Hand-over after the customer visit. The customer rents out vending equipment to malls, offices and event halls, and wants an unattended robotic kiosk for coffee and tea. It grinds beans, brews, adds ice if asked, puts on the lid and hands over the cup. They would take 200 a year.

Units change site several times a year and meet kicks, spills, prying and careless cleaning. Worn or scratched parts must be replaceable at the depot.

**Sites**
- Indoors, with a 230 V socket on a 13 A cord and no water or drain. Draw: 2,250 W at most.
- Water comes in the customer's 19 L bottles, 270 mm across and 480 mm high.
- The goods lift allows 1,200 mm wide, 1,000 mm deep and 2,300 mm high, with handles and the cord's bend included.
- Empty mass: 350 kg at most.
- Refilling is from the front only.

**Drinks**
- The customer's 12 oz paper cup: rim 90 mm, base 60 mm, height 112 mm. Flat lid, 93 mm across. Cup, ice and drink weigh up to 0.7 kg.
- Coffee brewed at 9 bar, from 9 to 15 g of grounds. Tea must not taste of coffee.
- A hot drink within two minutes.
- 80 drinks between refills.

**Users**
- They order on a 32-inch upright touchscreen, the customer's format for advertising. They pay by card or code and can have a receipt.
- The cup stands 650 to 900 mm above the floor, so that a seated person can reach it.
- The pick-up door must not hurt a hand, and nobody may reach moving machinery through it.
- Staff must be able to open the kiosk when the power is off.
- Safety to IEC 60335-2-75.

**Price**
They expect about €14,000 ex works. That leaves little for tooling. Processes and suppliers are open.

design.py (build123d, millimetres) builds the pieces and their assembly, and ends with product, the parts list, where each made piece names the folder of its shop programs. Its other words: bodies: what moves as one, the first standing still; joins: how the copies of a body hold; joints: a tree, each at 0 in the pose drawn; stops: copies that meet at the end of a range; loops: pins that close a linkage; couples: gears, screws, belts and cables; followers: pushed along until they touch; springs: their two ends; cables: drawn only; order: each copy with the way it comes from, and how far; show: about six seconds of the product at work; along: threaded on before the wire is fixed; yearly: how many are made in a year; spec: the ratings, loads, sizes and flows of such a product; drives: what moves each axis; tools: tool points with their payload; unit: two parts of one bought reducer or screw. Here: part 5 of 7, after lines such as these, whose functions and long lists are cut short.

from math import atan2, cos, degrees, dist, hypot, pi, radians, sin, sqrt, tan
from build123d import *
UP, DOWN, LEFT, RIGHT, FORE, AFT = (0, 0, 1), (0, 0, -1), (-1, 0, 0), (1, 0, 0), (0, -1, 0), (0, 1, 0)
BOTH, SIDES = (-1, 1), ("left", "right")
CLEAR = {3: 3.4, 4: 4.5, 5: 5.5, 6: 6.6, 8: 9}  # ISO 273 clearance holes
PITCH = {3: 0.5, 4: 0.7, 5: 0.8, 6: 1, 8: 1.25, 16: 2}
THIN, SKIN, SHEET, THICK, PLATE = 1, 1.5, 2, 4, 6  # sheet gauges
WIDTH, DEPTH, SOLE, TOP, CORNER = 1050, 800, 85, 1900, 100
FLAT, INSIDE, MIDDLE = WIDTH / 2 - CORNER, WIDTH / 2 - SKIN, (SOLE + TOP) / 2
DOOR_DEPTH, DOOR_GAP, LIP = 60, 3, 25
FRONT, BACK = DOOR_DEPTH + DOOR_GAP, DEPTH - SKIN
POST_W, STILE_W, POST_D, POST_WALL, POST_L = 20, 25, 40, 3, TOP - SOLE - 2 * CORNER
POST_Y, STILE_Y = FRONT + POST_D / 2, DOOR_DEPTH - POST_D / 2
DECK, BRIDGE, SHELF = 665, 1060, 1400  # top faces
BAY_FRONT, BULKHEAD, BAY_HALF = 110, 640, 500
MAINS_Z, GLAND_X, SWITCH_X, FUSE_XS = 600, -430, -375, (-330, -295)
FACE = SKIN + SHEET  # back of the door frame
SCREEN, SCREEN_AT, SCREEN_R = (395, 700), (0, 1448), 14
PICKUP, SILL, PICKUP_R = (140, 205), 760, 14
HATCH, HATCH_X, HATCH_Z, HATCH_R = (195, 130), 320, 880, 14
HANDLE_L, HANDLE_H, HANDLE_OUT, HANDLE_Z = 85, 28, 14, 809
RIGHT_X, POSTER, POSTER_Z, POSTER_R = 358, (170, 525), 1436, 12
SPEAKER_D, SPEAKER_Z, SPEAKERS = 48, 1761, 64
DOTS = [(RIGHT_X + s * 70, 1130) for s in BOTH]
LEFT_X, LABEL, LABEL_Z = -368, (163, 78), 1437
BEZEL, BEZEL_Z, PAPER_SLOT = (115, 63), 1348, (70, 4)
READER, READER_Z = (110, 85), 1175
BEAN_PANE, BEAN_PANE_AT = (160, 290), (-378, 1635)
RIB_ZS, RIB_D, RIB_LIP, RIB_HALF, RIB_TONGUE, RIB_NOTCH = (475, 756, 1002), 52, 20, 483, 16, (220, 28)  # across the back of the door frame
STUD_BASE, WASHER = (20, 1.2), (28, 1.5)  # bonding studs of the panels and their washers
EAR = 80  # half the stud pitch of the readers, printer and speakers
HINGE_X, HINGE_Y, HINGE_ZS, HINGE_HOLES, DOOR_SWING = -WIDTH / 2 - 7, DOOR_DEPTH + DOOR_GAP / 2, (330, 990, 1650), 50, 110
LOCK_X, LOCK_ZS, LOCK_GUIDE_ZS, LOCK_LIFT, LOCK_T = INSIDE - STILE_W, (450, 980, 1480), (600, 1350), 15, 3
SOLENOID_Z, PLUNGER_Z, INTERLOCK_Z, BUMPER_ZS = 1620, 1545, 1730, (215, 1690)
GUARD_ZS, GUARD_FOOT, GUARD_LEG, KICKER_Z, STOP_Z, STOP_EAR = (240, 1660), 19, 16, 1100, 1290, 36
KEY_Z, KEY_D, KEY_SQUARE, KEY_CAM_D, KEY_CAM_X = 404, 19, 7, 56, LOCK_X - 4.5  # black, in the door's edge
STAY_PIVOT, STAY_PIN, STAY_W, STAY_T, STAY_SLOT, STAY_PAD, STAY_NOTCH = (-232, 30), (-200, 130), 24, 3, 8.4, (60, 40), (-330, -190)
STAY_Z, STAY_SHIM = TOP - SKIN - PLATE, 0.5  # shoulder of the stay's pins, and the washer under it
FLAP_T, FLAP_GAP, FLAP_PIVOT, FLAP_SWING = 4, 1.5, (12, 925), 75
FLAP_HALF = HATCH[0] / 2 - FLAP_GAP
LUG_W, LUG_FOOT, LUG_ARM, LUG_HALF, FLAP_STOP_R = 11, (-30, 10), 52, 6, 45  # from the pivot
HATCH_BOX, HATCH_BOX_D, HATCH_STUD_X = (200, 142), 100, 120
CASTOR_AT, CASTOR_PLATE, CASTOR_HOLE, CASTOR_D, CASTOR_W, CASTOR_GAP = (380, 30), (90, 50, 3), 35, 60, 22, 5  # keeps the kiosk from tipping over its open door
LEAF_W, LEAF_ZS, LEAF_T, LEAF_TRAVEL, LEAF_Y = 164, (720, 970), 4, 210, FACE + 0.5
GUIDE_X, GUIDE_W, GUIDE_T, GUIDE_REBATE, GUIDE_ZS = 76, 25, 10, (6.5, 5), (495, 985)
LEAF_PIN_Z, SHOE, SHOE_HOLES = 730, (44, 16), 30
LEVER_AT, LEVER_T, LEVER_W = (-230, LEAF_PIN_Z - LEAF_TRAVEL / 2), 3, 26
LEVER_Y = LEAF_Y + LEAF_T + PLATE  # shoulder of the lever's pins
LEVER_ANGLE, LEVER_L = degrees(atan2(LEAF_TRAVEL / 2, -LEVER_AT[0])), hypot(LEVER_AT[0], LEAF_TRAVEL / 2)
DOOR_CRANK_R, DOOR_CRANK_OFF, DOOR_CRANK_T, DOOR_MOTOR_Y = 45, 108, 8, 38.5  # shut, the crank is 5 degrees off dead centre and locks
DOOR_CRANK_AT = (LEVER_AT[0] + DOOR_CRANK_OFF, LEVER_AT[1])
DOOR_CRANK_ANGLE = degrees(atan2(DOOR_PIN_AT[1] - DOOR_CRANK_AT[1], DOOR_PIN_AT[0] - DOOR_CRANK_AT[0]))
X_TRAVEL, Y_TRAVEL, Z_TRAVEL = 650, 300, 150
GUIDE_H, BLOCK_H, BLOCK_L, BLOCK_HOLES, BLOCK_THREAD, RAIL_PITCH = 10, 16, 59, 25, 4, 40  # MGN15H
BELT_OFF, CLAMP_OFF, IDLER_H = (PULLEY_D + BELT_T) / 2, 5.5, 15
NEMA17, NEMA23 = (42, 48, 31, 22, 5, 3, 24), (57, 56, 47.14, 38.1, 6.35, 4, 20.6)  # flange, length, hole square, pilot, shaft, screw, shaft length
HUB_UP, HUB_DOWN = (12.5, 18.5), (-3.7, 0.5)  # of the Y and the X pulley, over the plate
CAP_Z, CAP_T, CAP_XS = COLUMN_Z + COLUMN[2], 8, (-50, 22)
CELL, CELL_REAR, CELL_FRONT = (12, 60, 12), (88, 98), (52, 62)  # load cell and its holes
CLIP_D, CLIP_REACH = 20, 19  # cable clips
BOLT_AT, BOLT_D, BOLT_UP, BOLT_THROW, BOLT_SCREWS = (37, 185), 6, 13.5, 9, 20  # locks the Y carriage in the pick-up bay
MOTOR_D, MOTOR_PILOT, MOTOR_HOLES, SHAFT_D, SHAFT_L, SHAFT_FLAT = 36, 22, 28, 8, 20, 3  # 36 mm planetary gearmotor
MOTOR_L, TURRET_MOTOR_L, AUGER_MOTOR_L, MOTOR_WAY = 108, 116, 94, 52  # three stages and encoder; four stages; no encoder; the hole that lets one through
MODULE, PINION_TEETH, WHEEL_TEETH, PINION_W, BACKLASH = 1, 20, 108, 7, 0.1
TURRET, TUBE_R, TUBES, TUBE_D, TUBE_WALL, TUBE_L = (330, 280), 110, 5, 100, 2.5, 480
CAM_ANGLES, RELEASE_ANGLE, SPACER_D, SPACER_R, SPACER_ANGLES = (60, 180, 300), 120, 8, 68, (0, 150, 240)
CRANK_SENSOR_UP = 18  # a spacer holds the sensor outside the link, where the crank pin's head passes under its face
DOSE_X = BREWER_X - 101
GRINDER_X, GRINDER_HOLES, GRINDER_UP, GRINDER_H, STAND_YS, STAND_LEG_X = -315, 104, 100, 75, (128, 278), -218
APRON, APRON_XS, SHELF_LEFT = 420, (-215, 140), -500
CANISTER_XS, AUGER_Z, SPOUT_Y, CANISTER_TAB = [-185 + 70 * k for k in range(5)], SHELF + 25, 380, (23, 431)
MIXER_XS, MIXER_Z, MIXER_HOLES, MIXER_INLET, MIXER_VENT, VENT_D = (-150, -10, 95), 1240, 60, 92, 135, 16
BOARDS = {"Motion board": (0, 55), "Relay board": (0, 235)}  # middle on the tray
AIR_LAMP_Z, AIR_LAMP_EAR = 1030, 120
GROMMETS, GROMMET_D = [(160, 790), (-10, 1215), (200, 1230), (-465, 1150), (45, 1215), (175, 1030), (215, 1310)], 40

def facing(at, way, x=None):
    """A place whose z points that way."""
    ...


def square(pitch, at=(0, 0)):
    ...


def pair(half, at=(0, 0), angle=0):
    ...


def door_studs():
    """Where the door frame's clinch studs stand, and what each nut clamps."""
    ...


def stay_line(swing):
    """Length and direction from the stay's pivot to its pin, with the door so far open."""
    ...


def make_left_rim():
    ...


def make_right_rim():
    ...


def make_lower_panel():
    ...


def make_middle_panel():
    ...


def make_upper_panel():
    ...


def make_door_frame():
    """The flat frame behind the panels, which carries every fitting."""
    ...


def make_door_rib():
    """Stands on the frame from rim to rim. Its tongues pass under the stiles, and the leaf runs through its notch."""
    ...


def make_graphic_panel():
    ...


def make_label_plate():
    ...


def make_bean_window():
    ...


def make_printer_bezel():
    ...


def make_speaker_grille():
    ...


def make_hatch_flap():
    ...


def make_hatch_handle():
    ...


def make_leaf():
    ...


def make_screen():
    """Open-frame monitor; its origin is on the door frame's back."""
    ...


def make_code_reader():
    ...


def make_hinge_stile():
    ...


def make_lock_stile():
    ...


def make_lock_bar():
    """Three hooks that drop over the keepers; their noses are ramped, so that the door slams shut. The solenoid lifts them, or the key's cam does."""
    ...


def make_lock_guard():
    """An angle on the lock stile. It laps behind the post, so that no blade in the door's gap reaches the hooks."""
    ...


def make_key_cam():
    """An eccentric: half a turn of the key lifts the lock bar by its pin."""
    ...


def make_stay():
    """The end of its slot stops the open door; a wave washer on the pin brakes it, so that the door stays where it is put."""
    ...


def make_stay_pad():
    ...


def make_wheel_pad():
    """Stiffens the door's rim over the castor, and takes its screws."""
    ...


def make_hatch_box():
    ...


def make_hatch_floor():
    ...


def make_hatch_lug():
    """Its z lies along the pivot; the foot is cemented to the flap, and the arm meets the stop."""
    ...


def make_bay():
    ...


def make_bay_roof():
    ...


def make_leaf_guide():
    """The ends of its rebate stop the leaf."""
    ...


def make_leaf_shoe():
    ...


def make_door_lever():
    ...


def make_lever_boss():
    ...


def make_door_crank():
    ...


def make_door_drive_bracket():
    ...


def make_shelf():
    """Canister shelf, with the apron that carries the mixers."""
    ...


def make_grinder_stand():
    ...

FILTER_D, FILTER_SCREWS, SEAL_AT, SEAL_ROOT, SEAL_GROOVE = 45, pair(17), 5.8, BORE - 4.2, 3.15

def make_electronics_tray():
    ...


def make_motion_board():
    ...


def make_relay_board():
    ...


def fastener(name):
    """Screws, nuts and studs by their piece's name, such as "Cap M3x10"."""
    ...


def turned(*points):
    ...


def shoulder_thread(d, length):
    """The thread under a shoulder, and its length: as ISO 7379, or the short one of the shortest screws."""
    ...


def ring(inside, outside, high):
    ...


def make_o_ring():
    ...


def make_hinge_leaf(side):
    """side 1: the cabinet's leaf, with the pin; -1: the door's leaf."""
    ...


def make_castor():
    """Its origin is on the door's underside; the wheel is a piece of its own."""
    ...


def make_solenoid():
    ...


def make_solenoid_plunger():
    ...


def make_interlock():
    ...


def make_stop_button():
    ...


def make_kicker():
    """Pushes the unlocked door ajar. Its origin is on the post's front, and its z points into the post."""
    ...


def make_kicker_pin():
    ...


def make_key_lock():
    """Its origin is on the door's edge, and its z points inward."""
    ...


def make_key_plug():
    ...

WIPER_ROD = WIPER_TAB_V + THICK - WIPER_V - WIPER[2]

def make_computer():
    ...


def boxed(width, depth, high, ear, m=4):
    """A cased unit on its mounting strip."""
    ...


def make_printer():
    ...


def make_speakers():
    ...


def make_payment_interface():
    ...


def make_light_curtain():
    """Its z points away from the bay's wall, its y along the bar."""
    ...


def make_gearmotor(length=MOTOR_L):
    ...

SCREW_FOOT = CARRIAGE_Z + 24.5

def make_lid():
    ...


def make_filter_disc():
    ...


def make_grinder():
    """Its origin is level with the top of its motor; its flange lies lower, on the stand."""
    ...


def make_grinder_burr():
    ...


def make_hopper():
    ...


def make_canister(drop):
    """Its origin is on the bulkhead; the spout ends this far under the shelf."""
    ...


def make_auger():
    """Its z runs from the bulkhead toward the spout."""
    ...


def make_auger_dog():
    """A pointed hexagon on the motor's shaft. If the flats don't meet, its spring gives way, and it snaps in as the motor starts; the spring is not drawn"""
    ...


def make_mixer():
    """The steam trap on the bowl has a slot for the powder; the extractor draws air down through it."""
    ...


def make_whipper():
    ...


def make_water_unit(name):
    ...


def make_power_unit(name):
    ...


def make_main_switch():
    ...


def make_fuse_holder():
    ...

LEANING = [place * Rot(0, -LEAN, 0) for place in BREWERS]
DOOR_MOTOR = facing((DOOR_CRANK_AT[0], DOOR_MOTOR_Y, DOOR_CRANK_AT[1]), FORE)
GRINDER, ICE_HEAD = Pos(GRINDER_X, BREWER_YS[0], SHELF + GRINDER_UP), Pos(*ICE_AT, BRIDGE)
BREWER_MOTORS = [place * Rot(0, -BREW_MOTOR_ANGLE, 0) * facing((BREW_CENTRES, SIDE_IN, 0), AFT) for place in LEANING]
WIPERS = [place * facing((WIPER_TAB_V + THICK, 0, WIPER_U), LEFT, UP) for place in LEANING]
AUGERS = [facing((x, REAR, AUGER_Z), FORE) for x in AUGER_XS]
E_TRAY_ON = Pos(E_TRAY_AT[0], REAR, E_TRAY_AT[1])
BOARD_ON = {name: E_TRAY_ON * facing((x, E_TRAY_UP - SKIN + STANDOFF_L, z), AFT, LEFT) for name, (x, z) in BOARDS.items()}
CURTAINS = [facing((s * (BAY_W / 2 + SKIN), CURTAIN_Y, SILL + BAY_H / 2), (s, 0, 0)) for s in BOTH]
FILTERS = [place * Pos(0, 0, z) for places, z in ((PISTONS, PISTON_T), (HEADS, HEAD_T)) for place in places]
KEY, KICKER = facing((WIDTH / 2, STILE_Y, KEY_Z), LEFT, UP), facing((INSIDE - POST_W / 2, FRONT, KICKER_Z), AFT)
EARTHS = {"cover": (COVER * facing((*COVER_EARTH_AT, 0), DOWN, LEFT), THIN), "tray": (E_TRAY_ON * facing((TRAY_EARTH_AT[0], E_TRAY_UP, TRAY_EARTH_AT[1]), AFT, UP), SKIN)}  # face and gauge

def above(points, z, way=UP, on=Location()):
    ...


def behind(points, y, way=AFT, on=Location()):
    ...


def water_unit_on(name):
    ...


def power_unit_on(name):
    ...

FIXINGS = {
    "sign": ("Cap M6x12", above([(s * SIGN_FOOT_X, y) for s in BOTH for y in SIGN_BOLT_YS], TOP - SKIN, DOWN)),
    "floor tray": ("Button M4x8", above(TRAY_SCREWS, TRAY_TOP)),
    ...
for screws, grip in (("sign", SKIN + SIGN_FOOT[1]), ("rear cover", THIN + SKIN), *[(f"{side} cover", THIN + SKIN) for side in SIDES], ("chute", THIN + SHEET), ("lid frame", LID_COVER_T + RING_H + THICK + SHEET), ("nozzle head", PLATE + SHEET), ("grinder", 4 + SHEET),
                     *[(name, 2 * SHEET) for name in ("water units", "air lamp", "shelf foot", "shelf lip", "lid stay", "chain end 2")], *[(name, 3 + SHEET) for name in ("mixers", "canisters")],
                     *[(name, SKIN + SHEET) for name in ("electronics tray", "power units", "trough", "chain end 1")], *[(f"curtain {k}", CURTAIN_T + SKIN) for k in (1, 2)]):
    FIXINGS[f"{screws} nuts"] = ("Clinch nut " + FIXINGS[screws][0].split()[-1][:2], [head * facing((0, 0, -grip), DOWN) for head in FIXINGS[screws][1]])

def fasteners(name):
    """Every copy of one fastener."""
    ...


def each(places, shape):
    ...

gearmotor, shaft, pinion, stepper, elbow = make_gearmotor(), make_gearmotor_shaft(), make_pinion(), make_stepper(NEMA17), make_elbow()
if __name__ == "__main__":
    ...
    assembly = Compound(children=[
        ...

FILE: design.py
        *each([place * Pos(0, 0, -SEAL_AT) for place in FILTERS], make_o_ring()),  # Piston seal
        *each(FILTERS, make_filter_disc()),  # Filter disc
        *each(BREWER_MOTORS, gearmotor),  # Brewer motor
        *each([m * Rot(0, 0, 180 / PINION_TEETH) for m in BREWER_MOTORS], shaft),  # Brewer motor shaft
        Location((0, 0, SHELF)) * make_grinder_stand(),  # Grinder stand-1
        GRINDER * make_grinder(),  # Grinder-1
        GRINDER * make_grinder_burr(),  # Grinder burr-1
        GRINDER * Pos(0, 0, GRINDER_H) * make_hopper(),  # Bean hopper-1
        Location((0, 0, SHELF)) * make_shelf(),  # Shelf-1
        Location((DOSE_X, BULKHEAD, SHELF)) * make_canister(75),  # Leaf canister-1
        *each([Pos(x, BULKHEAD, SHELF) for x in CANISTER_XS], make_canister(8)),  # Canister
        *each([place * Pos(0, 0, SHEET) for place in AUGERS], make_auger()),  # Auger
        *each(AUGERS, make_gearmotor(AUGER_MOTOR_L)),  # Auger motor
        *each(AUGERS, shaft),  # Auger motor shaft
        *each(AUGERS, make_auger_dog()),  # Auger dog
        *each([Pos(x, APRON, MIXER_Z) for x in MIXER_XS], make_mixer()),  # Mixer
        *each(behind([(x, MIXER_Z) for x in MIXER_XS], APRON, FORE), make_whipper()),  # Whipper

        water_unit_on("Valve block") * make_water_unit("Valve block"),  # Valve block-1
        water_unit_on("Boiler") * make_water_unit("Boiler"),  # Boiler-1
        water_unit_on("Pump") * make_water_unit("Pump"),  # Pump-1
        water_unit_on("Flowmeter") * make_water_unit("Flowmeter"),  # Flowmeter-1
        water_unit_on("Feed pump") * make_water_unit("Feed pump"),  # Feed pump-1
        water_unit_on("Filter") * make_water_unit("Filter"),  # Filter-1
        water_unit_on("Water lamp") * make_water_unit("Water lamp"),  # Water lamp-1
        water_unit_on("Buffer tank") * make_water_unit("Buffer tank"),  # Buffer tank-1
        water_unit_on("Float tank") * make_water_unit("Float tank"),  # Float tank-1
        water_unit_on("Extractor") * make_water_unit("Extractor"),  # Extractor-1
        power_unit_on("Motor supply") * make_power_unit("Motor supply"),  # Motor supply-1
        power_unit_on("Screen supply") * make_power_unit("Screen supply"),  # Screen supply-1
        power_unit_on("Contactor") * make_power_unit("Contactor"),  # Contactor-1
        power_unit_on("Mains filter") * make_power_unit("Mains filter"),  # Mains filter-1
        power_unit_on("Terminal strip") * make_power_unit("Terminal strip"),  # Terminal strip-1
        power_unit_on("Breaker") * make_power_unit("Breaker"),  # Breaker-1
        Location((0, BULKHEAD, AIR_LAMP_Z), 180) * boxed(2 * AIR_LAMP_EAR - 20, 22, 22, AIR_LAMP_EAR),  # Air lamp-1
        E_TRAY_ON * make_electronics_tray(),  # Electronics tray-1
        BOARD_ON["Motion board"] * make_motion_board(),  # Motion board-1
        BOARD_ON["Relay board"] * make_relay_board(),  # Relay board-1
        facing((GLAND_X, DEPTH, MAINS_Z), AFT) * turned((9, -8), (16, -8), (16, 0), (20, 0), (20, 20), (15, 25), (9, 25)),  # Gland-1
        facing((GLAND_X, BACK, MAINS_Z), FORE) * fastener("Nut M16"),  # Gland nut-1
        facing((SWITCH_X, DEPTH, MAINS_Z), AFT) * make_main_switch(),  # Main switch-1
        *each(behind([(x, MAINS_Z) for x in FUSE_XS], DEPTH), make_fuse_holder()),  # Fuse holder
        Location((INSIDE - POST_W, POST_Y, INTERLOCK_Z)) * make_interlock(),  # Door switch-1
        Location((INSIDE - POST_W, POST_Y, STOP_Z)) * make_stop_button(),  # Stop button-1
        KICKER * make_kicker(),  # Kicker-1
        KICKER * make_kicker_pin(),  # Kicker pin-1
        *each(behind([(INSIDE - POST_W / 2, z) for z in BUMPER_ZS], FRONT), turned((0, -DOOR_GAP), (8.4, -DOOR_GAP), (10, 0), (0, 0))),  # Door bumper
        *each([Pos(HINGE_X, HINGE_Y, z) for z in HINGE_ZS], make_hinge_leaf(1)),  # Hinge
        *each([Pos(HINGE_X, HINGE_Y, z) for z in HINGE_ZS], make_hinge_leaf(-1)),  # Hinge leaf
        *each(above([STAY_PIVOT, STAY_PIN], STAY_Z), make_stay_pad()),  # Stay pad
        Location((*CASTOR_AT, SOLE + SKIN)) * make_wheel_pad(),  # Wheel pad-1
        Location((*CASTOR_AT, SOLE)) * make_castor(),  # Castor-1
        facing((CASTOR_AT[0] - CASTOR_W / 2, CASTOR_AT[1], CASTOR_GAP + CASTOR_D / 2), RIGHT) * ring(8.1, CASTOR_D, CASTOR_W),  # Castor wheel-1
        Location((*STAY_PIVOT, STAY_Z - STAY_SHIM), stay_line(0)[1]) * make_stay(),  # Stay-1

        Location((0, SKIN, 0)) * make_door_frame(),  # Door frame-1
        *each([Pos(0, FACE, z) for z in RIB_ZS], make_door_rib()),  # Door rib
        Location((0, 0, MIDDLE)) * make_left_rim(),  # Left rim-1
        Location((0, 0, MIDDLE)) * make_right_rim(),  # Right rim-1
        Location((STILE_W / 2 - INSIDE, STILE_Y, MIDDLE)) * make_hinge_stile(),  # Hinge stile-1
        Location((INSIDE - STILE_W / 2, STILE_Y, MIDDLE)) * make_lock_stile(),  # Lock stile-1
        Location((0, 0, 0)) * make_lower_panel(),  # Lower panel-1
        Location((0, 0, 0)) * make_middle_panel(),  # Middle panel-1
        Location((0, 0, 0)) * make_upper_panel(),  # Upper panel-1
        Location((RIGHT_X, SKIN, POSTER_Z)) * make_graphic_panel(),  # Graphic panel-1
        Location((LEFT_X, SKIN, LABEL_Z)) * make_label_plate(),  # Label plate-1
        Location((BEAN_PANE_AT[0], FACE, BEAN_PANE_AT[1])) * make_bean_window(),  # Bean window-1
        Location((LEFT_X, 0, BEZEL_Z)) * make_printer_bezel(),  # Printer bezel-1
        *each([Pos(x, SKIN, z) for x, z in pair(SPEAKERS / 2, (RIGHT_X, SPEAKER_Z))], make_speaker_grille()),  # Speaker grille
        Location((SCREEN_AT[0], FACE, SCREEN_AT[1])) * make_screen(),  # Screen-1
        Location((SCREEN_AT[0], FACE + 45, SCREEN_AT[1])) * make_computer(),  # Computer-1
        Location((LEFT_X, FACE, READER_Z)) * make_code_reader(),  # Code reader-1
        Location((LEFT_X, FACE, BEZEL_Z)) * make_printer(),  # Printer-1
        Location((LEFT_X, FACE, LABEL_Z)) * boxed(140, 22, 60, EAR),  # Card reader-1
        Location((RIGHT_X, FACE, SPEAKER_Z)) * make_speakers(),  # Speakers-1
        Location((RIGHT_X, FACE, DOTS[0][1])) * make_payment_interface(),  # Payment interface-1
        Location((LOCK_X - LOCK_T - 0.5, 0, 0)) * make_lock_bar(),  # Lock bar-1
        Location((LOCK_X + SHEET, DOOR_DEPTH, GUARD_ZS[0])) * make_lock_guard(),  # Lock guard-1
        KEY * make_key_lock(),  # Key lock-1
        KEY * make_key_plug(),  # Key plug-1
        KEY * Pos(0, 0, WIDTH / 2 - LOCK_X) * fastener("Nut M19"),  # Key lock nut-1
        KEY * Pos(0, 0, WIDTH / 2 - KEY_CAM_X) * make_key_cam(),  # Key cam-1
        Location((LOCK_X, STILE_Y, SOLENOID_Z)) * make_solenoid(),  # Lock solenoid-1
        Location((LOCK_X, STILE_Y, SOLENOID_Z)) * make_solenoid_plunger(),  # Lock plunger-1
        *each([Pos(s * HATCH_X, FACE, HATCH_Z) for s in BOTH], make_hatch_box()),  # Hatch box

        *each([Pos(s * HATCH_X, FACE, HATCH_Z + z) for s in BOTH for z in (-HATCH_BOX[1] / 2 - SKIN, HATCH_BOX[1] / 2)], make_hatch_floor()),  # Hatch floor
        *each([Pos(s * HATCH_X, 0, HATCH_Z) for s in BOTH], make_hatch_flap()),  # Hatch flap
        Location((-HATCH_X, FACE + HATCH_BOX_D / 2, HATCH_Z - HATCH_BOX[1] / 2)) * make_lid(),  # Lid-1
        *each([Pos(s * HATCH_X, 0, HANDLE_Z) for s in BOTH], make_hatch_handle()),  # Hatch handle
        *each([facing((s * HATCH_X + j * (FLAP_HALF - LUG_W / 2) - LUG_W / 2, *FLAP_PIVOT), RIGHT) for s in BOTH for j in BOTH], make_hatch_lug()),  # Hatch lug
        Location((0, LEAF_Y, 0)) * make_leaf(),  # Leaf-1
        Location((0, LEAF_Y + LEAF_T, LEAF_PIN_Z)) * make_leaf_shoe(),  # Leaf shoe-1
        *each([Location((s * GUIDE_X, FACE, sum(GUIDE_ZS) / 2), (0, 90 - 90 * s, 0)) for s in BOTH], make_leaf_guide()),  # Leaf guide
        Location((0, 0, SILL)) * make_bay(),  # Bay-1
        Location((0, 0, SILL)) * make_bay_roof(),  # Bay roof-1
        *each(CURTAINS, make_light_curtain()),  # Light curtain
        facing((LEVER_AT[0], FACE, LEVER_AT[1]), AFT) * make_lever_boss(),  # Lever boss-1
        Location((LEVER_AT[0], LEVER_Y + 0.5, LEVER_AT[1]), (0, -LEVER_ANGLE, 0)) * make_door_lever(),  # Door lever-1
        Location((DOOR_CRANK_AT[0], FACE, DOOR_CRANK_AT[1])) * make_door_drive_bracket(),  # Door drive bracket-1
        DOOR_MOTOR * gearmotor,  # Door motor-1
        DOOR_MOTOR * Rot(0, 0, DOOR_CRANK_ANGLE) * shaft,  # Door motor shaft-1
        DOOR_MOTOR * Location((0, 0, SHAFT_L - DOOR_CRANK_T), DOOR_CRANK_ANGLE) * make_door_crank(),  # Door crank-1

        *fasteners("Black button M5x10"),  # Black button M5x10
        *fasteners("Bonding stud M4x10"),  # Bonding stud M4x10
        *fasteners("Button M3x6"),  # Button M3x6
        *fasteners("Button M3x8"),  # Button M3x8
        *fasteners("Button M3x10"),  # Button M3x10
        *fasteners("Button M3x12"),  # Button M3x12
        *fasteners("Button M4x8"),  # Button M4x8
        *fasteners("Button M4x12"),  # Button M4x12
        *fasteners("Button M4x16"),  # Button M4x16
        *fasteners("Button M4x30"),  # Button M4x30
        *fasteners("Button M5x10"),  # Button M5x10
        *fasteners("Button M5x12"),  # Button M5x12
        *fasteners("Button M5x20"),  # Button M5x20
        *fasteners("Cable clip M4"),  # Cable clip M4
        *fasteners("Cap M3x8"),  # Cap M3x8
        *fasteners("Cap M3x10"),  # Cap M3x10
        *fasteners("Cap M3x12"),  # Cap M3x12
        *fasteners("Cap M3x16"),  # Cap M3x16
        *fasteners("Cap M3x20"),  # Cap M3x20
        *fasteners("Cap M3x25"),  # Cap M3x25
        *fasteners("Cap M3x40"),  # Cap M3x40
        *fasteners("Cap M4x16"),  # Cap M4x16
        *fasteners("Cap M4x20"),  # Cap M4x20
        *fasteners("Cap M5x12"),  # Cap M5x12
        *fasteners("Cap M5x16"),  # Cap M5x16
        *fasteners("Cap M6x12"),  # Cap M6x12
        *fasteners("Cap M8x12"),  # Cap M8x12
        *fasteners("Clinch nut M3"),  # Clinch nut M3
        *fasteners("Clinch nut M4"),  # Clinch nut M4
        *fasteners("Clinch nut M5"),  # Clinch nut M5
        *fasteners("Clinch nut M6"),  # Clinch nut M6
        *fasteners("Countersunk M3x6"),  # Countersunk M3x6
        *fasteners("Countersunk M3x8"),  # Countersunk M3x8
        *fasteners("Countersunk M3x20"),  # Countersunk M3x20
        *fasteners("Countersunk M4x6"),  # Countersunk M4x6
        *fasteners("Countersunk M4x12"),  # Countersunk M4x12
        *fasteners("Countersunk M4x16"),  # Countersunk M4x16
        *fasteners("Countersunk M4x35"),  # Countersunk M4x35
        *fasteners("Countersunk M4x40"),  # Countersunk M4x40
        *fasteners("Countersunk M5x16"),  # Countersunk M5x16
        *fasteners("Dowel 6x12"),  # Dowel 6x12
        *fasteners("Dowel 6x24"),  # Dowel 6x24
        *fasteners("Dowel 8x10"),  # Dowel 8x10
        *fasteners("Earth lug M4"),  # Earth lug M4
        *fasteners("Hose tail M8x12"),  # Hose tail M8x12
        *fasteners("Insert M5x10"),  # Insert M5x10
        *fasteners("Lock nut M5"),  # Lock nut M5
        *fasteners("Lock washer M4"),  # Lock washer M4
        *fasteners("Nut M4"),  # Nut M4
        *fasteners("Plain washer M3"),  # Plain washer M3
        *fasteners("Plain washer M4"),  # Plain washer M4
        *fasteners("Security screw M4x8"),  # Security screw M4x8
        *fasteners("Security screw M5x12"),  # Security screw M5x12
        *fasteners("Set screw M3x4"),  # Set screw M3x4
        *fasteners("Set screw M3x6"),  # Set screw M3x6
        *fasteners("Shim washer M8"),  # Shim washer M8
        *fasteners("Shoulder screw 6x4"),  # Shoulder screw 6x4
        *fasteners("Shoulder screw 6x6"),  # Shoulder screw 6x6
        *fasteners("Shoulder screw 6x12"),  # Shoulder screw 6x12
        *fasteners("Shoulder screw 6x16"),  # Shoulder screw 6x16
        *fasteners("Shoulder screw 8x4"),  # Shoulder screw 8x4
        *fasteners("Shoulder screw 8x25"),  # Shoulder screw 8x25
        *fasteners("Small hose tail M8x12"),  # Small hose tail M8x12
        *fasteners("Standoff M3x10"),  # Standoff M3x10
        *fasteners("Stud M4x12"),  # Stud M4x12
        *fasteners("Stud M4x18"),  # Stud M4x18
        *fasteners("Thin nut M5"),  # Thin nut M5
        *fasteners("Thumb screw M4x8"),  # Thumb screw M4x8
        *fasteners("Thumb screw M5x10"),  # Thumb screw M5x10
        *fasteners("Washer M4"),  # Washer M4
        *fasteners("Wave washer M8"),  # Wave washer M8
    ])


def n(piece, *numbers):
    """Names of copies: the first, or those numbered."""
    return [f"{piece}-{k}" for k in numbers or (1,)]


def first(*pieces):
    return [f"{piece}-1" for piece in pieces]


def every(piece, count):
    return n(piece, *range(1, count + 1))


def fixed(*joints):
    """Names of the fasteners of these joints."""
    names, count = [], {}
    for joint, (piece, places) in FIXINGS.items():
        start = count.get(piece, 0)
        count[piece] = start + len(places)
        names += n(piece, *range(start + 1, count[piece] + 1)) * (joint in joints)
    return names


def spot(place, at=(0, 0, 0)):
    return [round(v, 3) for v in (place * Pos(at)).position]


def axis(place, way=UP):
    return [round(v, 6) for v in (place * Pos(way)).position - place.position]


def put(copies, way=UP, travel=80):
    return {"put": copies, "from": list(way), "travel": travel}


def carry(copies, *path):
    return {"put": copies, "path": [list(move) for move in path]}


def start(copies):
    return {"put": copies}


def screw(*joints):
    return [put(fixed(joint), axis(FIXINGS[joint][1][0]), 45) for joint in joints]


def group(name, *steps):
    return {"group": name, "steps": list(steps)}


def members(steps):
    return [copy for step in steps for copy in (members(step["steps"]) if "steps" in step else step["put"]) if copy[0] != "@"]


def joined(how, copies, to):
    return [[copy, other, how] for copy, other in zip(copies, to * len(copies) if len(to) == 1 else to)]


CLINCHED = {f"{name} nuts": joined("press", fixed(f"{name} nuts"), sheets) for sheets, names in (
    (first("Floor tray"), ["tray"]), (n("Ledge", 1, 1, 4, 4, 2, 2, 5, 5, 3, 3, 3, 3), ["ledge"]), (n("Sign foot", 1, 1, 2, 2), ["sign"]), (first("Back panel"), ["rear cover", "anchor"]),
    (first("Bulkhead"), ["bulkhead", "water units", "air lamp", "electronics tray", "trough"]), (first("Deck"), ["deck", "chute"]), (first("Bridge"), ["bridge", "bridge lip", "lid frame", "nozzle head"]),
    (first("Shelf"), ["shelf foot", "shelf lip", "mixers", "canisters"]), (first("Grinder stand"), ["grinder", "lid stay"]), (first("Electronics tray"), ["power units"]),
    (first("Left side"), ["left cover"]), (first("Right side"), ["right cover"]), (first("Bay"), ["curtain 1"]), (first("Bay roof"), ["curtain 2"]), (first("Chain trough"), ["chain end 1"]), (first("Chain mast"), ["chain end 2"])) for name in names}


def clinch(sheet):
    """Steps that lay this sheet down and press its nuts in."""
    nuts = {name: [nut for nut, seat, _ in joins if seat == sheet] for name, joins in CLINCHED.items()}
    return [start([sheet]), *[put(copies, axis(FIXINGS[name][1][0]), 45) for name, copies in nuts.items() if copies]]


def clinched(sheet, way=UP, travel=80, *more):
    return [group(f"clinched {sheet}", *clinch(sheet), *more), put([f"@clinched {sheet}"], way, travel)]


def earth(name):
    return [put(fixed(f"{name} earth stud"), axis(EARTHS[name][0], DOWN), 45), *screw(*[f"{name} earth {what}" for what in ("washer", "lug", "nut")])]


def on_flap(k, what):
    return [f"flap {what} {k} {side}" for side in SIDES]


def clip(name):
    return screw(f"{name} clip", f"{name} clip screw")


def tapped(m, spans, male=False, pitch=None):
    return [{"male": male, "d": m, "pitch": pitch or PITCH[m], "from": list(a), "to": list(b)} for a, b in spans]


def tapped_down(m, points, top, depth):
    return tapped(m, [((x, y, top), (x, y, top - depth)) for x, y in points])


def made(material, finish, *pieces):
    return {piece: {"folder": piece.lower().replace(" ", "_"), "material": material, "finish": finish} for piece in pieces}


def bought(name, grams, finish="steel", material=None, **more):
    return {"bought": name, "grams": grams, "finish": finish, **({"material": material} if material else {}), **more}


def unit(fixed_part, moving_part, name, grams, finishes=("dark grey plastic", "steel"), **more):
    return {fixed_part: bought(name, grams[0], finishes[0], **more), moving_part: bought(name, grams[1], finishes[1])}


def gearmotor_unit(piece, rating, extra="Hall encoder", grams=400):
    return unit(piece, f"{piece} shaft", f"planetary gear motor 36 mm 24 V {rating} with {extra}", (grams, 15), ("steel", "steel"), threads=tapped_down(3, pair(MOTOR_HOLES / 2, angle=90), 0, 7))


def fastener_piece(name):
    kind, size = name.rsplit(" ", 1)
    sizes = [int(v) for v in size.lstrip("M").split("x")]
    if kind == "Bonding stud":
        return bought(f"bonding stud {size} on a 20 mm base", 4, material="mild steel S235", threads=tapped(4, [((0, 0, STUD_BASE[1]), (0, 0, sizes[1]))], True))
    if kind == "Washer":
        return bought("fender washer 4.3 x 28 x 1.5", 7, material="stainless steel 304")
    if kind == "Cable clip":
        return bought(f"cushioned P-clip {CLIP_D} for {size}", 9, "black rubber")
    if kind in ("Lock washer", "Earth lug"):
        return bought("serrated lock washer DIN 6798 A 4.3", 0.2, material="spring steel") if kind == "Lock washer" else bought("earth ring terminal M4 for 1.5 mm2", 1, "zinc steel", "copper")
    if kind in ("Wave washer", "Shim washer"):
        return bought("wave washer 8.4 x 15, 1.5 high when free, 100 N at 0.5" if kind == "Wave washer" else "shim washer 8.4 x 15 x 0.5", 0.4, material="stainless spring steel 301")
    if kind in ("Security screw", "Thumb screw", "Hose tail", "Small hose tail"):
        what = {"Security screw": "pin-hex button screw", "Thumb screw": "knurled thumb screw DIN 464", "Hose tail": "hose tail for 8 mm hose, with coated thread", "Small hose tail": "hose tail for 6 mm hose, with coated thread"}[kind]
        return bought(f"stainless {what} {size}", round(fastener(name).volume * 0.0079, 1), material="stainless steel 304", threads=tapped(sizes[0], [((0, 0, 0), (0, 0, -sizes[1]))], True))
    if kind == "Shoulder screw":
        m, thread = shoulder_thread(*sizes)
        what, grade = ("hardened stainless", HARD_STAINLESS) if sizes[0] == 8 else ("stainless", STAINLESS)  # the large ones carry the brew pressure
        return bought(f"{what} socket shoulder screw {size} M{m}", sizes[0], material=grade, threads=tapped(m, [((0, 0, 0), (0, 0, -thread))], True))
    standard = {"Cap": "ISO4762", "Button": "ISO7380", "Black button": "ISO7380", "Countersunk": "ISO10642", "Set screw": "ISO4026", "Nut": "ISO4032", "Thin nut": "ISO4035", "Lock nut": "ISO7040",
                "Plain washer": "ISO7089", "Insert": "INSERT", "Dowel": "ISO2338", "Standoff": "STANDOFF", "Stud": "STUD", "Clinch nut": "CLINCH"}[kind]
    grade = {"material": HARD_STAINLESS} if kind == "Clinch nut" and sizes[0] < 6 else {}  # these sizes go into stainless sheet, and are the hardened kind made for it
    return {"bought": f"{standard} {size}", "finish": {"Black button": "blackened steel", "Insert": "brass"}.get(kind, "stainless steel"), **grade}


STEEL, STAINLESS, HARD_STAINLESS, BLACK, CLEAR_PLASTIC, RAIL = "steel DC01", "stainless steel 304", "stainless steel 420", "#161616 paint", "clear", "stainless linear guide MGN15H"
LEAD_SCREW, CANISTER, IDLER = "stainless lead screw Tr8x4 with machined end and POM nut", "ingredient canister 4 L with auger", "stainless idler pulley 3M 20 teeth with two ball bearings"
ICE_MAKER = "auger ice maker head with gear motor 230 V 80 W and thermal cut-out, drained bin, bin-full switch and solenoid gate actuator 24 V 10 N"
ACTUATOR, CAM_LOCK = "sealed linear actuator 24 V 40 N 70 mm with end switches", "vending cam lock 19 x 30 with 7 mm square drive"
AUGER_MOTOR = gearmotor_unit("Auger motor", "90 rpm 1 N m", "sprung drive dog", 360)
PIECES = {
    **made(STEEL, BLACK, "Floor", "Roof", "Left side", "Right side", "Back panel", "Bulkhead", "Ledge", "Rear cover", "Sign hood", "Sign end", "Sign foot", "Door frame", "Left rim", "Right rim",
           "Door rib", "Lock guard", "Left cover", "Right cover"),
    **made("mild steel S235", BLACK, "Hinge post", "Lock post", "Hinge stile", "Lock stile", "Base rail", "Foot boss", "Lever boss", "Gusset", "Stay pad", "Wheel pad"),
    **made(STEEL, "#b4b4b4 paint", "Lower panel", "Middle panel", "Upper panel"),
    **made(STEEL, "#5c5c5c paint", "Speaker grille"),
    **made(STEEL, "#7c7c7c paint", "Printer bezel"),
    **made("galvanised steel DX51D", "zinc steel", "Electronics tray", "Door drive bracket", "Inlet box", "Chain trough", "Chain mast"),
    **made(STAINLESS, "stainless steel", "Floor tray", "Deck", "Bridge", "Shelf", "Grinder stand", "Drip tray", "Drain", "Chute half", "Ice chute", "Lid chute", "Shield", "Hatch box", "Hatch floor", "Bay", "Bay roof",
           "Lock bar", "Stay", "Door lever", "Turret table", "Ring floor", "Ring spacer", "Press plate", "Brewer side", "Brew link", "Brew crank", "Crank gear", "Piston", "Brew head", "Piston spring",
           "Floor tray end", "Drip tray end", "Key cam", "Lid stay", "Brewer front", "Brewer pan", "Head spring"),
    **made("stainless steel 303", "stainless steel", "Crankshaft", "Stop bar", "Spring seat"),
    **made("aluminium 6061-T6", "anodised aluminium", "Bed", "Beam", "Carriage", "Riser", "Drive riser", "Column", "Column cap", "Lift bracket", "Leaf shoe", "Door crank", "Turret housing", "Turret hub",
           "Table post", "Press post", "Clip post", "Lid guide", "Lid cover", "Head bar", "Chamber", "Fork"),
    **made("aluminium 6063-T6", "#e6e6e6 paint", "Hatch handle"),
    **made("acetal (POM)", "white plastic", "Leaf guide", "Ring gear", "Cup cam", "Lid pinion", "Lid weight", "Wiper"),
    **made("PP", "white plastic", "Nozzle head"),
    **made("brass C360", "brass", "Pinion"),
    **made("acrylic", "#050505 plastic", "Graphic panel", "Label plate"),
    **made("acrylic", "#4a4a4a plastic", "Bean window"),
    **made("acrylic", CLEAR_PLASTIC, "Turret disc"),
    **made("copolyester", CLEAR_PLASTIC, "Cup tube", "Lid tube"),
    **made("PC", "#666666 plastic", "Hatch flap", "Hatch lug"),
    **made("PC", "#030303 plastic", "Leaf"),
    **made("FR4", "green", *BOARDS),
    **{piece: fastener_piece(piece) for piece, _ in FIXINGS.values()},
    "Foot": bought("rubber-soled machine foot 70 x 85 M16", 650, "black rubber", threads=tapped(16, [((0, 0, SOLE), (0, 0, SOLE + 35))], True)),
    "Grommet": bought("snap-in grommet 40 for 2 mm sheet", 6, "black rubber", "rubber EPDM"),
    "Thin grommet": bought("snap-in grommet 40 for 1.5 mm sheet", 6, "black rubber", "rubber EPDM"),
    "Gland": {"bought": "GLAND M16", "finish": "black plastic"},
    "Gland nut": bought("gland lock nut M16x1.5", 2, "black plastic", "PA6", threads=tapped(16, [((0, 0, 0), (0, 0, 5))], pitch=1.5)),
    "Door bumper": {"bought": "FOOT 10x3"},
    **unit("Castor", "Castor wheel", "fixed castor with 60 mm wheel, 80 high, for 100 kg", (170, 70), ("zinc steel", "black plastic")),
    **unit("Hinge", "Hinge leaf", "stainless cabinet hinge 80 x 72", (100, 80), (BLACK, BLACK)),
    **{f"{axis_name} rail": bought(RAIL, round(1.06 * (travel + BLOCK_L))) for axis_name, travel in zip("XYZ", (X_TRAVEL, Y_TRAVEL, Z_TRAVEL))},
    "Rail block": bought(RAIL, 92, threads=tapped_down(3, square(BLOCK_HOLES), BLOCK_H, BLOCK_THREAD)),
    "Buffer": bought("rubber buffer 12 x 12 with M4 stud", 3, "black rubber", threads=tapped(4, [((0, 0, 0), (0, 0, -5))], True)),
    **unit("X motor", "X motor shaft", "stepper motor NEMA 23 24 V 2 A 1.2 N m", (680, 18), ("black paint", "steel")),
    **unit("Stepper", "Stepper shaft", "stepper motor NEMA 17 24 V 1.7 A 0.55 N m", (360, 10), ("black paint", "steel"), threads=tapped_down(3, square(NEMA17[2]), 0, 7)),
    **{f"{axis_name} pulley": bought(f"timing pulley 3M 20 teeth bore {motor[4]}", 12, "aluminium", threads=tapped(3, [[(x, 0, sum(hub) / 2) for x in (7, motor[4] / 2)]]))
       for axis_name, motor, hub in (("X", NEMA23, HUB_DOWN), ("Y", NEMA17, HUB_UP))},
    "Chain end": bought("end link of an energy chain 36 x 14, bend radius 48", 6, "black plastic", "PA6"),
    **unit("Bolt solenoid", "Bolt", "stainless bolt solenoid actuator 24 V 5 N 9 mm, spring return", (90, 12), ("stainless steel", "stainless steel"), threads=tapped_down(3, pair(BOLT_SCREWS / 2, angle=90), 0, 6)),
    **unit("Idler axle", "Idler", IDLER, (4, 9), ("steel", "aluminium")),
    "X belt": bought("timing belt 1632-3M-9", 35, "black rubber", "rubber CR"),
    "Y belt": bought("timing belt 966-3M-9", 21, "black rubber", "rubber CR"),
    "Belt clamp": bought("toothed belt clamp 3M-9", 16, "aluminium", threads=tapped_down(3, pair(BLOCK_HOLES / 2, (0, -CLAMP_OFF)), 0, 8)),
    **{piece: {"bought": "BEARING 625"} for piece in ("Screw bearing", "Screw bearing ring")},
    **{piece: {"bought": "BEARING 6805"} for piece in ("Turret bearing", "Turret bearing ring")},
    "Coupling": bought("clamp coupling 19 x 24 bores 5 and 8", 14, "aluminium"),
    **unit("Lead screw", "Lead nut", LEAD_SCREW, (75, 4), ("steel", "black plastic"), threads=tapped(5, [((0, 0, CAP_Z + CAP_T - SCREW_FOOT + z) for z in (-0.5, 4))], True)),
    "Load cell": bought("beam load cell 20 kg", 20, "aluminium", threads=tapped_down(3, [(0, y) for y in CELL_FRONT], CELL[2], CELL[2])),
    "Sensor": bought("inductive proximity sensor 24 V NPN, 4 mm range", 12, "#d8a818 plastic"),
    "Sensor spacer": bought(f"stainless spacer sleeve {CLEAR[4]} x {SPACER_D} x {CRANK_SENSOR_UP}", 5, "stainless steel", STAINLESS),
    "Cup": bought("paper cup 12 oz", 12, "white plastic", "card", prop=True),
    "Lid": bought("flat lid for a 12 oz cup", 3, "white plastic", "PP", prop=True),
    **gearmotor_unit("Door motor", "20 rpm 1.2 N m"), **gearmotor_unit("Turret motor", "5 rpm 3 N m", grams=440), **gearmotor_unit("Release motor", "30 rpm 0.5 N m"),
    **gearmotor_unit("Lid motor", "15 rpm 1 N m"), **gearmotor_unit("Brewer motor", "66 rpm 1.8 N m"),
    **AUGER_MOTOR, "Auger dog": bought(AUGER_MOTOR["Auger motor"]["bought"], 2, "white plastic"),
    "Wiper actuator": bought(ACTUATOR, 55, "black plastic"),
    "Wiper rod": bought(ACTUATOR, 10, "stainless steel", threads=tapped_down(4, [(0, 0)], WIPER_ROD, 11)),
    "Bush": bought("flanged polymer plain bush 12 x 14 x 5", 1, "white plastic", "acetal (POM)"),
    "Link bush": bought("PTFE-lined bronze plain bush 8 x 10 x 3", 0.7, "brass", "phosphor bronze"),
    "Elbow": bought("stainless push-in elbow M6 with coated thread, for 6 mm tube", 14, material=STAINLESS, threads=tapped(6, [((0, 0, 0), (0, 0, 8))], True)),
    "Piston seal": {"bought": "ORING 45.5x2.5", "material": "silicone", "finish": "red rubber"},
    "Filter disc": bought("stainless brew filter 45 x 2 with two countersunk holes", 15, material="stainless steel 316"),
    **unit("Grinder", "Grinder burr", "coffee grinder with 64 mm flat burrs, motor 230 V 250 W 1400 rpm with thermal cut-out", (4650, 450), ("dark grey paint", "steel")),
    "Bean hopper": bought("bean hopper 6 L with lid", 520, CLEAR_PLASTIC, "copolyester"),
    **unit("Canister", "Auger", CANISTER, (420, 40), ("#e8e8e0 plastic", "white plastic"), material="PP"),
    "Leaf canister": bought(CANISTER, 430, "#e8e8e0 plastic", "PP"),
    **unit("Mixer", "Whipper", "mixing bowl with steam trap and whipper motor 24 V 30 W 12000 rpm", (330, 25), ("#9aa0a6 plastic", "white plastic")),
    **unit("Ice head", "Ice auger", ICE_MAKER, (17000, 2000), ("stainless steel", "steel")),
    "Ice gate": bought(ICE_MAKER, 35, "stainless steel"),
    "Condensing unit": bought("R290 condensing unit 230 V 200 W with fan and motor protector", 15000, "black paint"),
    "Bottle": bought("water bottle 19 L", 750, "#8fc3e8 plastic", "PET"),
    "Grounds bin": bought("waste bin 25 L", 900, "#d8d2c0 plastic", "HDPE"),
    "Waste tank": bought("waste tank 18 L with float switch", 750, "grey plastic", "HDPE"),
    "Valve block": bought("solenoid valve block 24 V 8 W each: five outlets, the brewers' two vented when shut, and a hot or cold inlet", 1300, "black plastic"),
    "Boiler": bought("pressure boiler 0.6 L 230 V 1800 W with probe, thermostat, manual-reset thermal cut-out and 14 bar safety valve", 2300, "brass"),
    "Pump": bought("vibration pump 230 V 48 W on rubber mounts, with thermal cut-out, 12 bar bypass and outlet tee", 520, "#b02820 plastic"),
    "Flowmeter": bought("turbine flowmeter 5 V", 40, "black plastic"),
    "Feed pump": bought("diaphragm feed pump 24 V 20 W", 450, "black plastic"),
    "Filter": bought("water filter cartridge with head", 700, "white plastic"),
    "Water lamp": bought("UV water steriliser 24 V 6 W", 380, "stainless steel"),
    "Air lamp": bought("UV air lamp 24 V 4 W", 90, "aluminium"),
    "Buffer tank": bought("air-break tank 1.5 L with level switch and overflow", 260, "#e8e8e0 plastic", "PP"),
    "Float tank": bought("ice maker's reservoir with float valve and overflow", 140, "#e8e8e0 plastic", "PP"),
    "Extractor": bought("steam extractor fan 24 V 5 W with three inlets", 150, "black plastic", "PP"),
    "Motor supply": bought("power supply 230 V to 24 V 350 W", 760, "aluminium"),
    "Screen supply": bought("power supply 230 V to 12 V 100 W", 340, "aluminium"),
    "Contactor": bought("contactor 20 A, two poles, coil 230 V", 320, "grey plastic"),
    "Mains filter": bought("mains filter 250 V 16 A", 180),
    "Terminal strip": bought("terminal strip 12 ways 250 V 20 A", 90, "white plastic"),
    "Breaker": bought("residual-current breaker 250 V 16 A 30 mA, two poles", 210, "grey plastic"),
    "Main switch": bought("two-pole rocker switch 250 V 16 A", 14, "black plastic", "PA6"),
    "Fuse holder": bought("snap-in fuse holder with fuse 250 V 12.5 A", 8, "black plastic", "PA6"),
    "Door switch": bought("door interlock switch 250 V 16 A with service key", 25, "black plastic"),
    "Stop button": bought("latching emergency stop button 250 V 6 A in a case", 120, "#c0281e plastic"),
    **unit("Kicker", "Kicker pin", "stainless spring plunger M8 x 30 with thread lock, 20 N, 7 mm stroke", (7, 1), ("stainless steel", "stainless steel"), threads=tapped(8, [((0, 0, 0), (0, 0, 30))], True)),
    "Key lock": bought(CAM_LOCK, 35, BLACK, threads=tapped(KEY_D, [((0, 0, 0), (0, 0, WIDTH / 2 - KEY_CAM_X - 0.5))], True, 1)),
    "Key plug": bought(CAM_LOCK, 25, BLACK, threads=tapped_down(4, [(0, 0)], WIDTH / 2 - KEY_CAM_X + LOCK_T - 0.2, 8.8)),
    "Key lock nut": bought("cam lock nut M19x1", 4, "zinc steel", threads=tapped(KEY_D, [((0, 0, 0), (0, 0, 3))], pitch=1)),
    "Fan": bought("fan 120 mm 24 V 4 W", 160, "black plastic"),
    "Screen": bought("open-frame touchscreen 32 inch 12 V 45 W", 8500, "#0c1016 plastic", threads=tapped(4, [((x, 45, z), (x, 35, z)) for x, z in square(100)])),
    "Computer": bought("fanless computer 12 V 15 W with RS232, USB, HDMI and modem", 750, "black paint"),
    "Code reader": bought("QR code reader 5 V USB", 220, "#262626 plastic"),
    "Printer": bought("receipt printer for 58 mm paper 12 V 18 W", 420, "#d0d0d0 plastic"),
    "Card reader": bought("contactless card reader 12 V", 130, "black plastic"),
    "Speakers": bought("stereo speaker 2 x 5 W", 240, "black plastic"),
    "Payment interface": bought("MDB payment interface 12 V", 160, "grey plastic", threads=tapped(5, [((x - RIGHT_X, 0, 0), (x - RIGHT_X, 10, 0)) for x, _ in DOTS])),
    "Light curtain": bought("infrared light curtain bar 24 V", 45, "black plastic"),
    **unit("Lock solenoid", "Lock plunger", "pull solenoid actuator 24 V 30 N 15 mm, with stainless plunger", (260, 55), ("zinc steel", "stainless steel")),
}

def chain_end(k):
    return [put(n("Chain end", k)), *screw(f"chain end {k}")]


def cam_set(*numbers):
    return [step for k in numbers for step in (group(f"cam {k}", start(n("Cup cam", k)), *screw(*[f"cam mark {k}"] * (k % 3 == 0)), put(n("Pinion", k), DOWN)), put([f"@cam {k}"]))]


HANDLER = group(
    "handler", start(first("Bed")), put(n("Bolt solenoid", 2) + n("Bolt", 2), DOWN), *screw("x bolt"), put(n("X rail", 1) + n("Rail block", 1)), put(n("X rail", 2) + n("Rail block", 2)), *screw("x rails"), put(every("Buffer", 4)), put(n("Sensor", 1)), *screw("sensor 1"),
    group("x drive", start(first("X motor", "X motor shaft")), put(first("X pulley")), *screw("x pulley")), put(["@x drive"], DOWN), put(fixed("x motor"), DOWN), *screw("x motor nuts"),
    put(first("Idler axle", "Idler")), *screw("x idler"), {"put": first("X belt"), "in_place": "wound"}, put(first("Belt clamp")),
    group("riser", start(first("Riser")), *screw("x flag")), put(["@riser"]), put(first("Drive riser")),
    group("beam", start(first("Beam")), put(first("Bolt solenoid", "Bolt"), DOWN), *screw("bolt"), *clinched("Chain mast-1"), *screw("mast"), *chain_end(2), *chain_end(3)), put(["@beam"]), *screw("beam"),
    put(first("Y rail") + n("Rail block", 3)), *screw("y rail"), put(n("Buffer", 5, 6)), put(n("Sensor", 2)), *screw("sensor 2"),
    put(first("Stepper", "Stepper shaft"), DOWN), *screw("y motor"), put(first("Y pulley")), *screw("y pulley"), put(n("Idler axle", 2) + n("Idler", 2)), *screw("y idler"), {"put": first("Y belt"), "in_place": "wound"},
    put(n("Belt clamp", 2)),
    group("lift", start(first("Carriage")), *screw("y flag"), put(n("Stepper", 2) + n("Stepper shaft", 2), DOWN), *screw("z motor"), put(first("Column", "Clip post")), *screw("column", "clip post"), *chain_end(4),
          put(first("Z rail") + n("Rail block", 4), FORE), *screw("z rail"), put(n("Buffer", 7, 8), FORE), put(n("Sensor", 3), RIGHT), *screw("sensor 3"), put(first("Coupling")),
          put(first("Lift bracket"), FORE), *screw("lift bracket"), put(first("Lead screw", "Lead nut"), UP, 260), *screw("lead nut"), put(first("Load cell"), FORE), *screw("load cell"),
          put(first("Column cap")), *screw("cap"), put(first("Screw bearing", "Screw bearing ring")), *screw("lead screw")),
    put(["@lift"], UP, 100), *screw("carriage washers", "carriage"), put(first("Shield"), FORE, 400), *screw("shield"), put(first("Fork"), UP, 200), *screw("fork"))


def brewer(k):
    """Steps that build brewer k, 1 for coffee or 2 for tea."""
    along, across, front, rear, head = axis(LEANING[0]), axis(WIPERS[0]), 2 * k - 1, 2 * k, k + 2
    back = [-v for v in along]
    return group(
        f"brewer {k}", start(n("Brewer side", k)), put(n("Brewer pan", k), FORE), put(n("Bush", rear), AFT), put(n("Brewer motor", k) + n("Brewer motor shaft", k), FORE), *screw(f"brewer motor {k}"),
        put(n("Wiper actuator", k) + n("Wiper rod", k), [-v for v in across]), *screw(f"wiper actuator {k}"), put(n("Wiper", k), across), *screw(f"wiper {k}"),
        put(n("Stop bar", k), FORE), put(n("Crankshaft", k), FORE),
        group(f"head {k}", start(n("Brew head", k)), put(n("Filter disc", head), back), *screw(f"filter {head}"), put(n("Piston seal", head), back), put(n("Head spring", k), along),
              put(n("Head bar", k), along), put(n("Elbow", head), along)),
        put([f"@head {k}"], FORE), *screw(f"head bar {k} rear"),
        group(f"chamber {k}", start(n("Piston", k)), put(n("Filter disc", k), along), *screw(f"filter {k}"), put(n("Piston seal", k), along), put(n("Chamber", k), back, 140),
              *screw(f"guide pin {k} front", f"guide pin {k} rear"), put(n("Piston spring", k), back), put(n("Spring seat", k), back), put(n("Elbow", k), back)),
        put([f"@chamber {k}"], FORE, 100), put(n("Brewer front", k), FORE), put(n("Bush", front), FORE), *screw(f"head bar {k} front"), put(n("Sensor spacer", k), FORE), put(n("Sensor", 7 + k), FORE), *screw(f"sensor {7 + k}"),
        put(n("Brew crank", k), FORE), put(n("Crank gear", k), AFT), put(n("Pinion", 7 + k), AFT),
        *[step for link, way in ((front, FORE), (rear, AFT)) for step in (group(f"link {link}", start(n("Brew link", link)), put(n("Link bush", 2 * link - 1, 2 * link), way)), put([f"@link {link}"], way))],
        *screw(*[f"{pin} {k} {side}" for pin in ("crank pin", "chamber pin") for side in ("front", "rear")]))


STATIONS = group(
    "stations", *clinch("Bridge-1"),
    put(first("Ice chute", "Lid chute"), DOWN, 320), put(first("Nozzle head")), *screw("nozzle head", "mixer tails", "brewer tails"), put(first("Press post"), DOWN), *screw("press post"),
    put(first("Press plate"), DOWN), *screw("press plate"), put(every("Table post", 4)), *screw("table posts"),
    brewer(1), put(["@brewer 1"], UP, 320), brewer(2), put(["@brewer 2"], UP, 320), *screw("brewers"), *clinched("Grinder stand-1", UP, 400), *screw("stand"),
    put(first("Lid guide"), UP, 320), put(n("Sensor", 10)), *screw("sensor 10"), put(n("Ring gear", 2)), *cam_set(4, 5, 6), put(n("Ring spacer", 4, 5, 6)),
    group("lid head", start(first("Lid cover")), put(first("Lid motor", "Lid motor shaft")), *screw("lid motor"), put(first("Lid pinion"), DOWN), *screw("lid pinion")), put(["@lid head"], UP, 320), *screw("lid frame"),
    group("cup dropper", start(first("Ring floor")), put(first("Release motor", "Release motor shaft"), DOWN), *screw("release motor"), put(n("Sensor", 7)), *screw("sensor 7"), put(first("Ring gear")), put(n("Pinion", 7)),
          *cam_set(1, 2, 3), put(every("Ring spacer", 3)),
          group("turret drive", start(first("Turret housing")), put(first("Turret motor", "Turret motor shaft"), DOWN), *screw("turret motor"),
                group("turret hub", start(first("Turret hub")), put(first("Turret table"), DOWN), put(first("Turret bearing", "Turret bearing ring"), DOWN)),
                put(["@turret hub"]), *screw("housing"), put(n("Sensor", 6)), *screw("sensor 6")),  # the press bears on the table, and the table on the outer ring
          put(["@turret drive"], UP, 160), *screw("ring")),
    put(["@cup dropper"], UP, 760), *screw("table"),
    group("turret disc", start(first("Turret disc")), *screw("turret mark washers", "turret marks", "turret mark nuts")), put(["@turret disc"], UP, 760), *screw("turret disc"), put(every("Cup tube", TUBES), UP, 760), put(n("Turret disc", 2), UP, 300),
    put(first("Ice head", "Ice auger", "Ice gate"), UP, 760), *screw("ice head"),
    group("shelf", *clinch("Shelf-1"), put(n("Grommet", len(GROMMETS) + 2), FORE), *[put(n("Mixer", k) + n("Whipper", k), FORE, 90) for k in (1, 2, 3)], *screw("mixers")), put(["@shelf"], UP, 760), *screw("shelf foot"))

DOOR = group(
    "door", start(first("Door frame")), put(every("Door rib", 3), AFT), put(first("Left rim"), LEFT, 600), put(first("Right rim"), RIGHT, 600), put(first("Hinge stile", "Lock stile"), AFT), put(first("Lever boss", "Stay pad", "Wheel pad", "Lock guard"), AFT), *clip("stile"),
    put(fixed(*[f"{name} studs" for name in door_studs()]), FORE), *screw("door earth washer", "door earth lug", "door earth"),
    *[step for k, panel in enumerate(("Lower panel", "Middle panel", "Upper panel")) for step in (group(panel, start(first(panel)), *screw(f"panel studs {k}")), put([f"@{panel}"], FORE))], *screw("panel washers", "panels"),
    put(first("Graphic panel", "Label plate", "Printer bezel") + every("Speaker grille", 2), FORE), put(first("Bean window"), AFT),
    put(first("Key lock", "Key plug"), RIGHT), put(first("Key lock nut"), LEFT), group("lock bar", start(first("Lock bar")), *screw("key pin")), put(["@lock bar"], AFT), *screw("lock guides"), put(first("Key cam"), LEFT), *screw("key washer", "key cam"),
    put(first("Lock solenoid", "Lock plunger"), AFT), *screw("solenoid", "plunger"),
    group("leaf", start(first("Leaf")), put(first("Leaf shoe"), AFT), *screw("shoe")), carry(["@leaf"], (0, 0, 300), (0, 120, 0)),  # down through the ribs' notches, and the guides too
    carry(every("Leaf guide", 2), (0, 17, 0), (0, 0, 520), (0, 120, 0)), *screw("guides"),
    put(first("Screen", "Code reader", "Printer", "Card reader", "Speakers", "Payment interface"), AFT), *screw("screen washers", "screen", "door units", "payment interface"), put(first("Computer"), AFT), *screw("computer"),
    group("bay", *clinch("Bay-1"), *clinched("Bay roof-1")), put(["@bay"], AFT, 120), *screw("bay"), put(every("Light curtain", 2), AFT, 150), *screw("curtain 1", "curtain 2"),
    *screw("sensor washers 1", "sensor washers 2"), put(n("Sensor", 4, 5), AFT), *screw("leaf sensors"), carry(first("Door lever"), (0, 10, 0), (0, 0, -15), (0, 170, 0)), *screw("lever pivot", "leaf pin"),
    group("door drive", start(first("Door drive bracket")), put(first("Door motor", "Door motor shaft"), AFT), *screw("door motor"), put(first("Door crank"), FORE), *screw("door crank", "door crank pin")),
    put(["@door drive"], AFT, 170), *screw("door drive"),
    *[step for k in (1, 2) for step in (
        group(f"hatch box {k}", start(n("Hatch box", k)), put(n("Hatch floor", 2 * k - 1), DOWN), put(n("Hatch floor", 2 * k)), *[put(first("Lid"), FORE, 120)] * (k == 1),
              *[carry(fixed(f"flap stop {k} {side}"), (-30 * s, 0, 0), (0, -80, 0)) for s, side in zip(BOTH, SIDES)], *screw(*on_flap(k, "stop nut")),
              group(f"flap {k}", start(n("Hatch flap", k)), put(n("Hatch lug", 2 * k - 1, 2 * k), AFT), *screw(*on_flap(k, "insert"))), put([f"@flap {k}"], FORE), *screw(*on_flap(k, "pin"))),
        put([f"@hatch box {k}"], AFT, 120))], *screw("hatch boxes"),
    put(every("Hatch handle", 2), FORE), put(fixed("handle 1", "handle 2"), AFT, 180),
    put(first("Castor", "Castor wheel"), DOWN), *screw("castor"))

OUT = (0, -900, 0)
ORDER = [
    start(first("Floor")), put(every("Base rail", 3)), put(every("Foot boss", 4)), put(every("Gusset", 4)), *clinched("Left side-1", LEFT, 200), *clinched("Right side-1", RIGHT, 200),
    group("roof", start(first("Roof")), put(n("Stay pad", 2), DOWN)), put(["@roof"]), *clinched("Back panel-1", AFT, 80, put(fixed("earth stud", "inlet studs"), AFT)),
    *[step for sheet in first("Bulkhead") + every("Ledge", 5) for step in clinched(sheet, FORE, 700)], put(first("Hinge post", "Lock post"), FORE), *clip("post"),
    group("sign", start(first("Sign hood")), put(n("Sign end", 1), FORE), put(n("Sign end", 2), AFT), *clinched("Sign foot-1", DOWN), *clinched("Sign foot-2", DOWN)), put(["@sign"]), *screw("sign"), put(every("Foot", 4), DOWN),
    group("floor tray", *clinch("Floor tray-1"), put(every("Floor tray end", 2))), carry(["@floor tray"], (0, 0, 10), OUT), *screw("floor tray"),
    carry(first("Condensing unit"), (0, 0, 30), OUT), *screw("condenser"),
    put(first("Gland", "Main switch") + every("Fuse holder", 2), AFT), put(first("Gland nut"), FORE, 900), *screw("earth washer", "earth lug 1", "earth lug 2", "earth"), put(every("Grommet", len(GROMMETS)), FORE, 700),
    group("inlet box", start(first("Inlet box")), put(first("Thin grommet"))), carry(["@inlet box"], (0, -15, 0), (0, 0, -12), OUT), *screw("inlet box"),
    *[put(n("Auger motor", k) + n("Auger motor shaft", k) + n("Auger dog", k), AFT, 250) for k in range(1, 7)], *screw("auger motors"), put(first("Air lamp"), FORE, 700), *screw("air lamp"),
    group("deck", *clinch("Deck-1")), carry(["@deck"], (0, -700, 0)), *screw("deck", "deck lip"), carry(n("Grommet", len(GROMMETS) + 1), (0, 0, 20), OUT),
    group("chute", start(first("Chute half")), put(n("Chute half", 2), LEFT)), carry(["@chute"], (0, 0, 10), OUT), *screw("chute"),
    group("drip tray", start(first("Drip tray")), put(every("Drip tray end", 2)), put(first("Drain"), DOWN)), carry(["@drip tray"], (0, 0, 50), OUT),
    HANDLER, carry(["@handler"], (0, 0, 15), (0, 0, 50), OUT), *screw("bed"),
    group("trough", *clinch("Chain trough-1"), *chain_end(1)), carry(["@trough"], (-20, 0, 0), (0, -25, 0), (0, 0, 300), OUT), *screw("trough"),
    STATIONS, put(["@stations"], FORE, 700), *screw("bridge", "bridge lip", "upper ledge", "shelf lip"),
    carry(first("Leaf canister", "Auger"), (0, -20, 0), (0, 0, 82), OUT), *[carry(n("Canister", k) + n("Auger", k + 1), (0, -20, 0), (0, 0, 15), OUT) for k in range(1, 6)], *screw("canisters"),
    carry(first("Grinder", "Grinder burr"), (0, 0, 82), OUT), carry(fixed("grinder"), (0, 0, 30), (60, 0, 0), OUT), carry(first("Bean hopper"), (0, 0, 20), OUT),
    carry(first("Lid tube"), (0, 0, 12), OUT), carry(first("Lid stay"), (0, 0, 320), OUT), *screw("lid stay"),
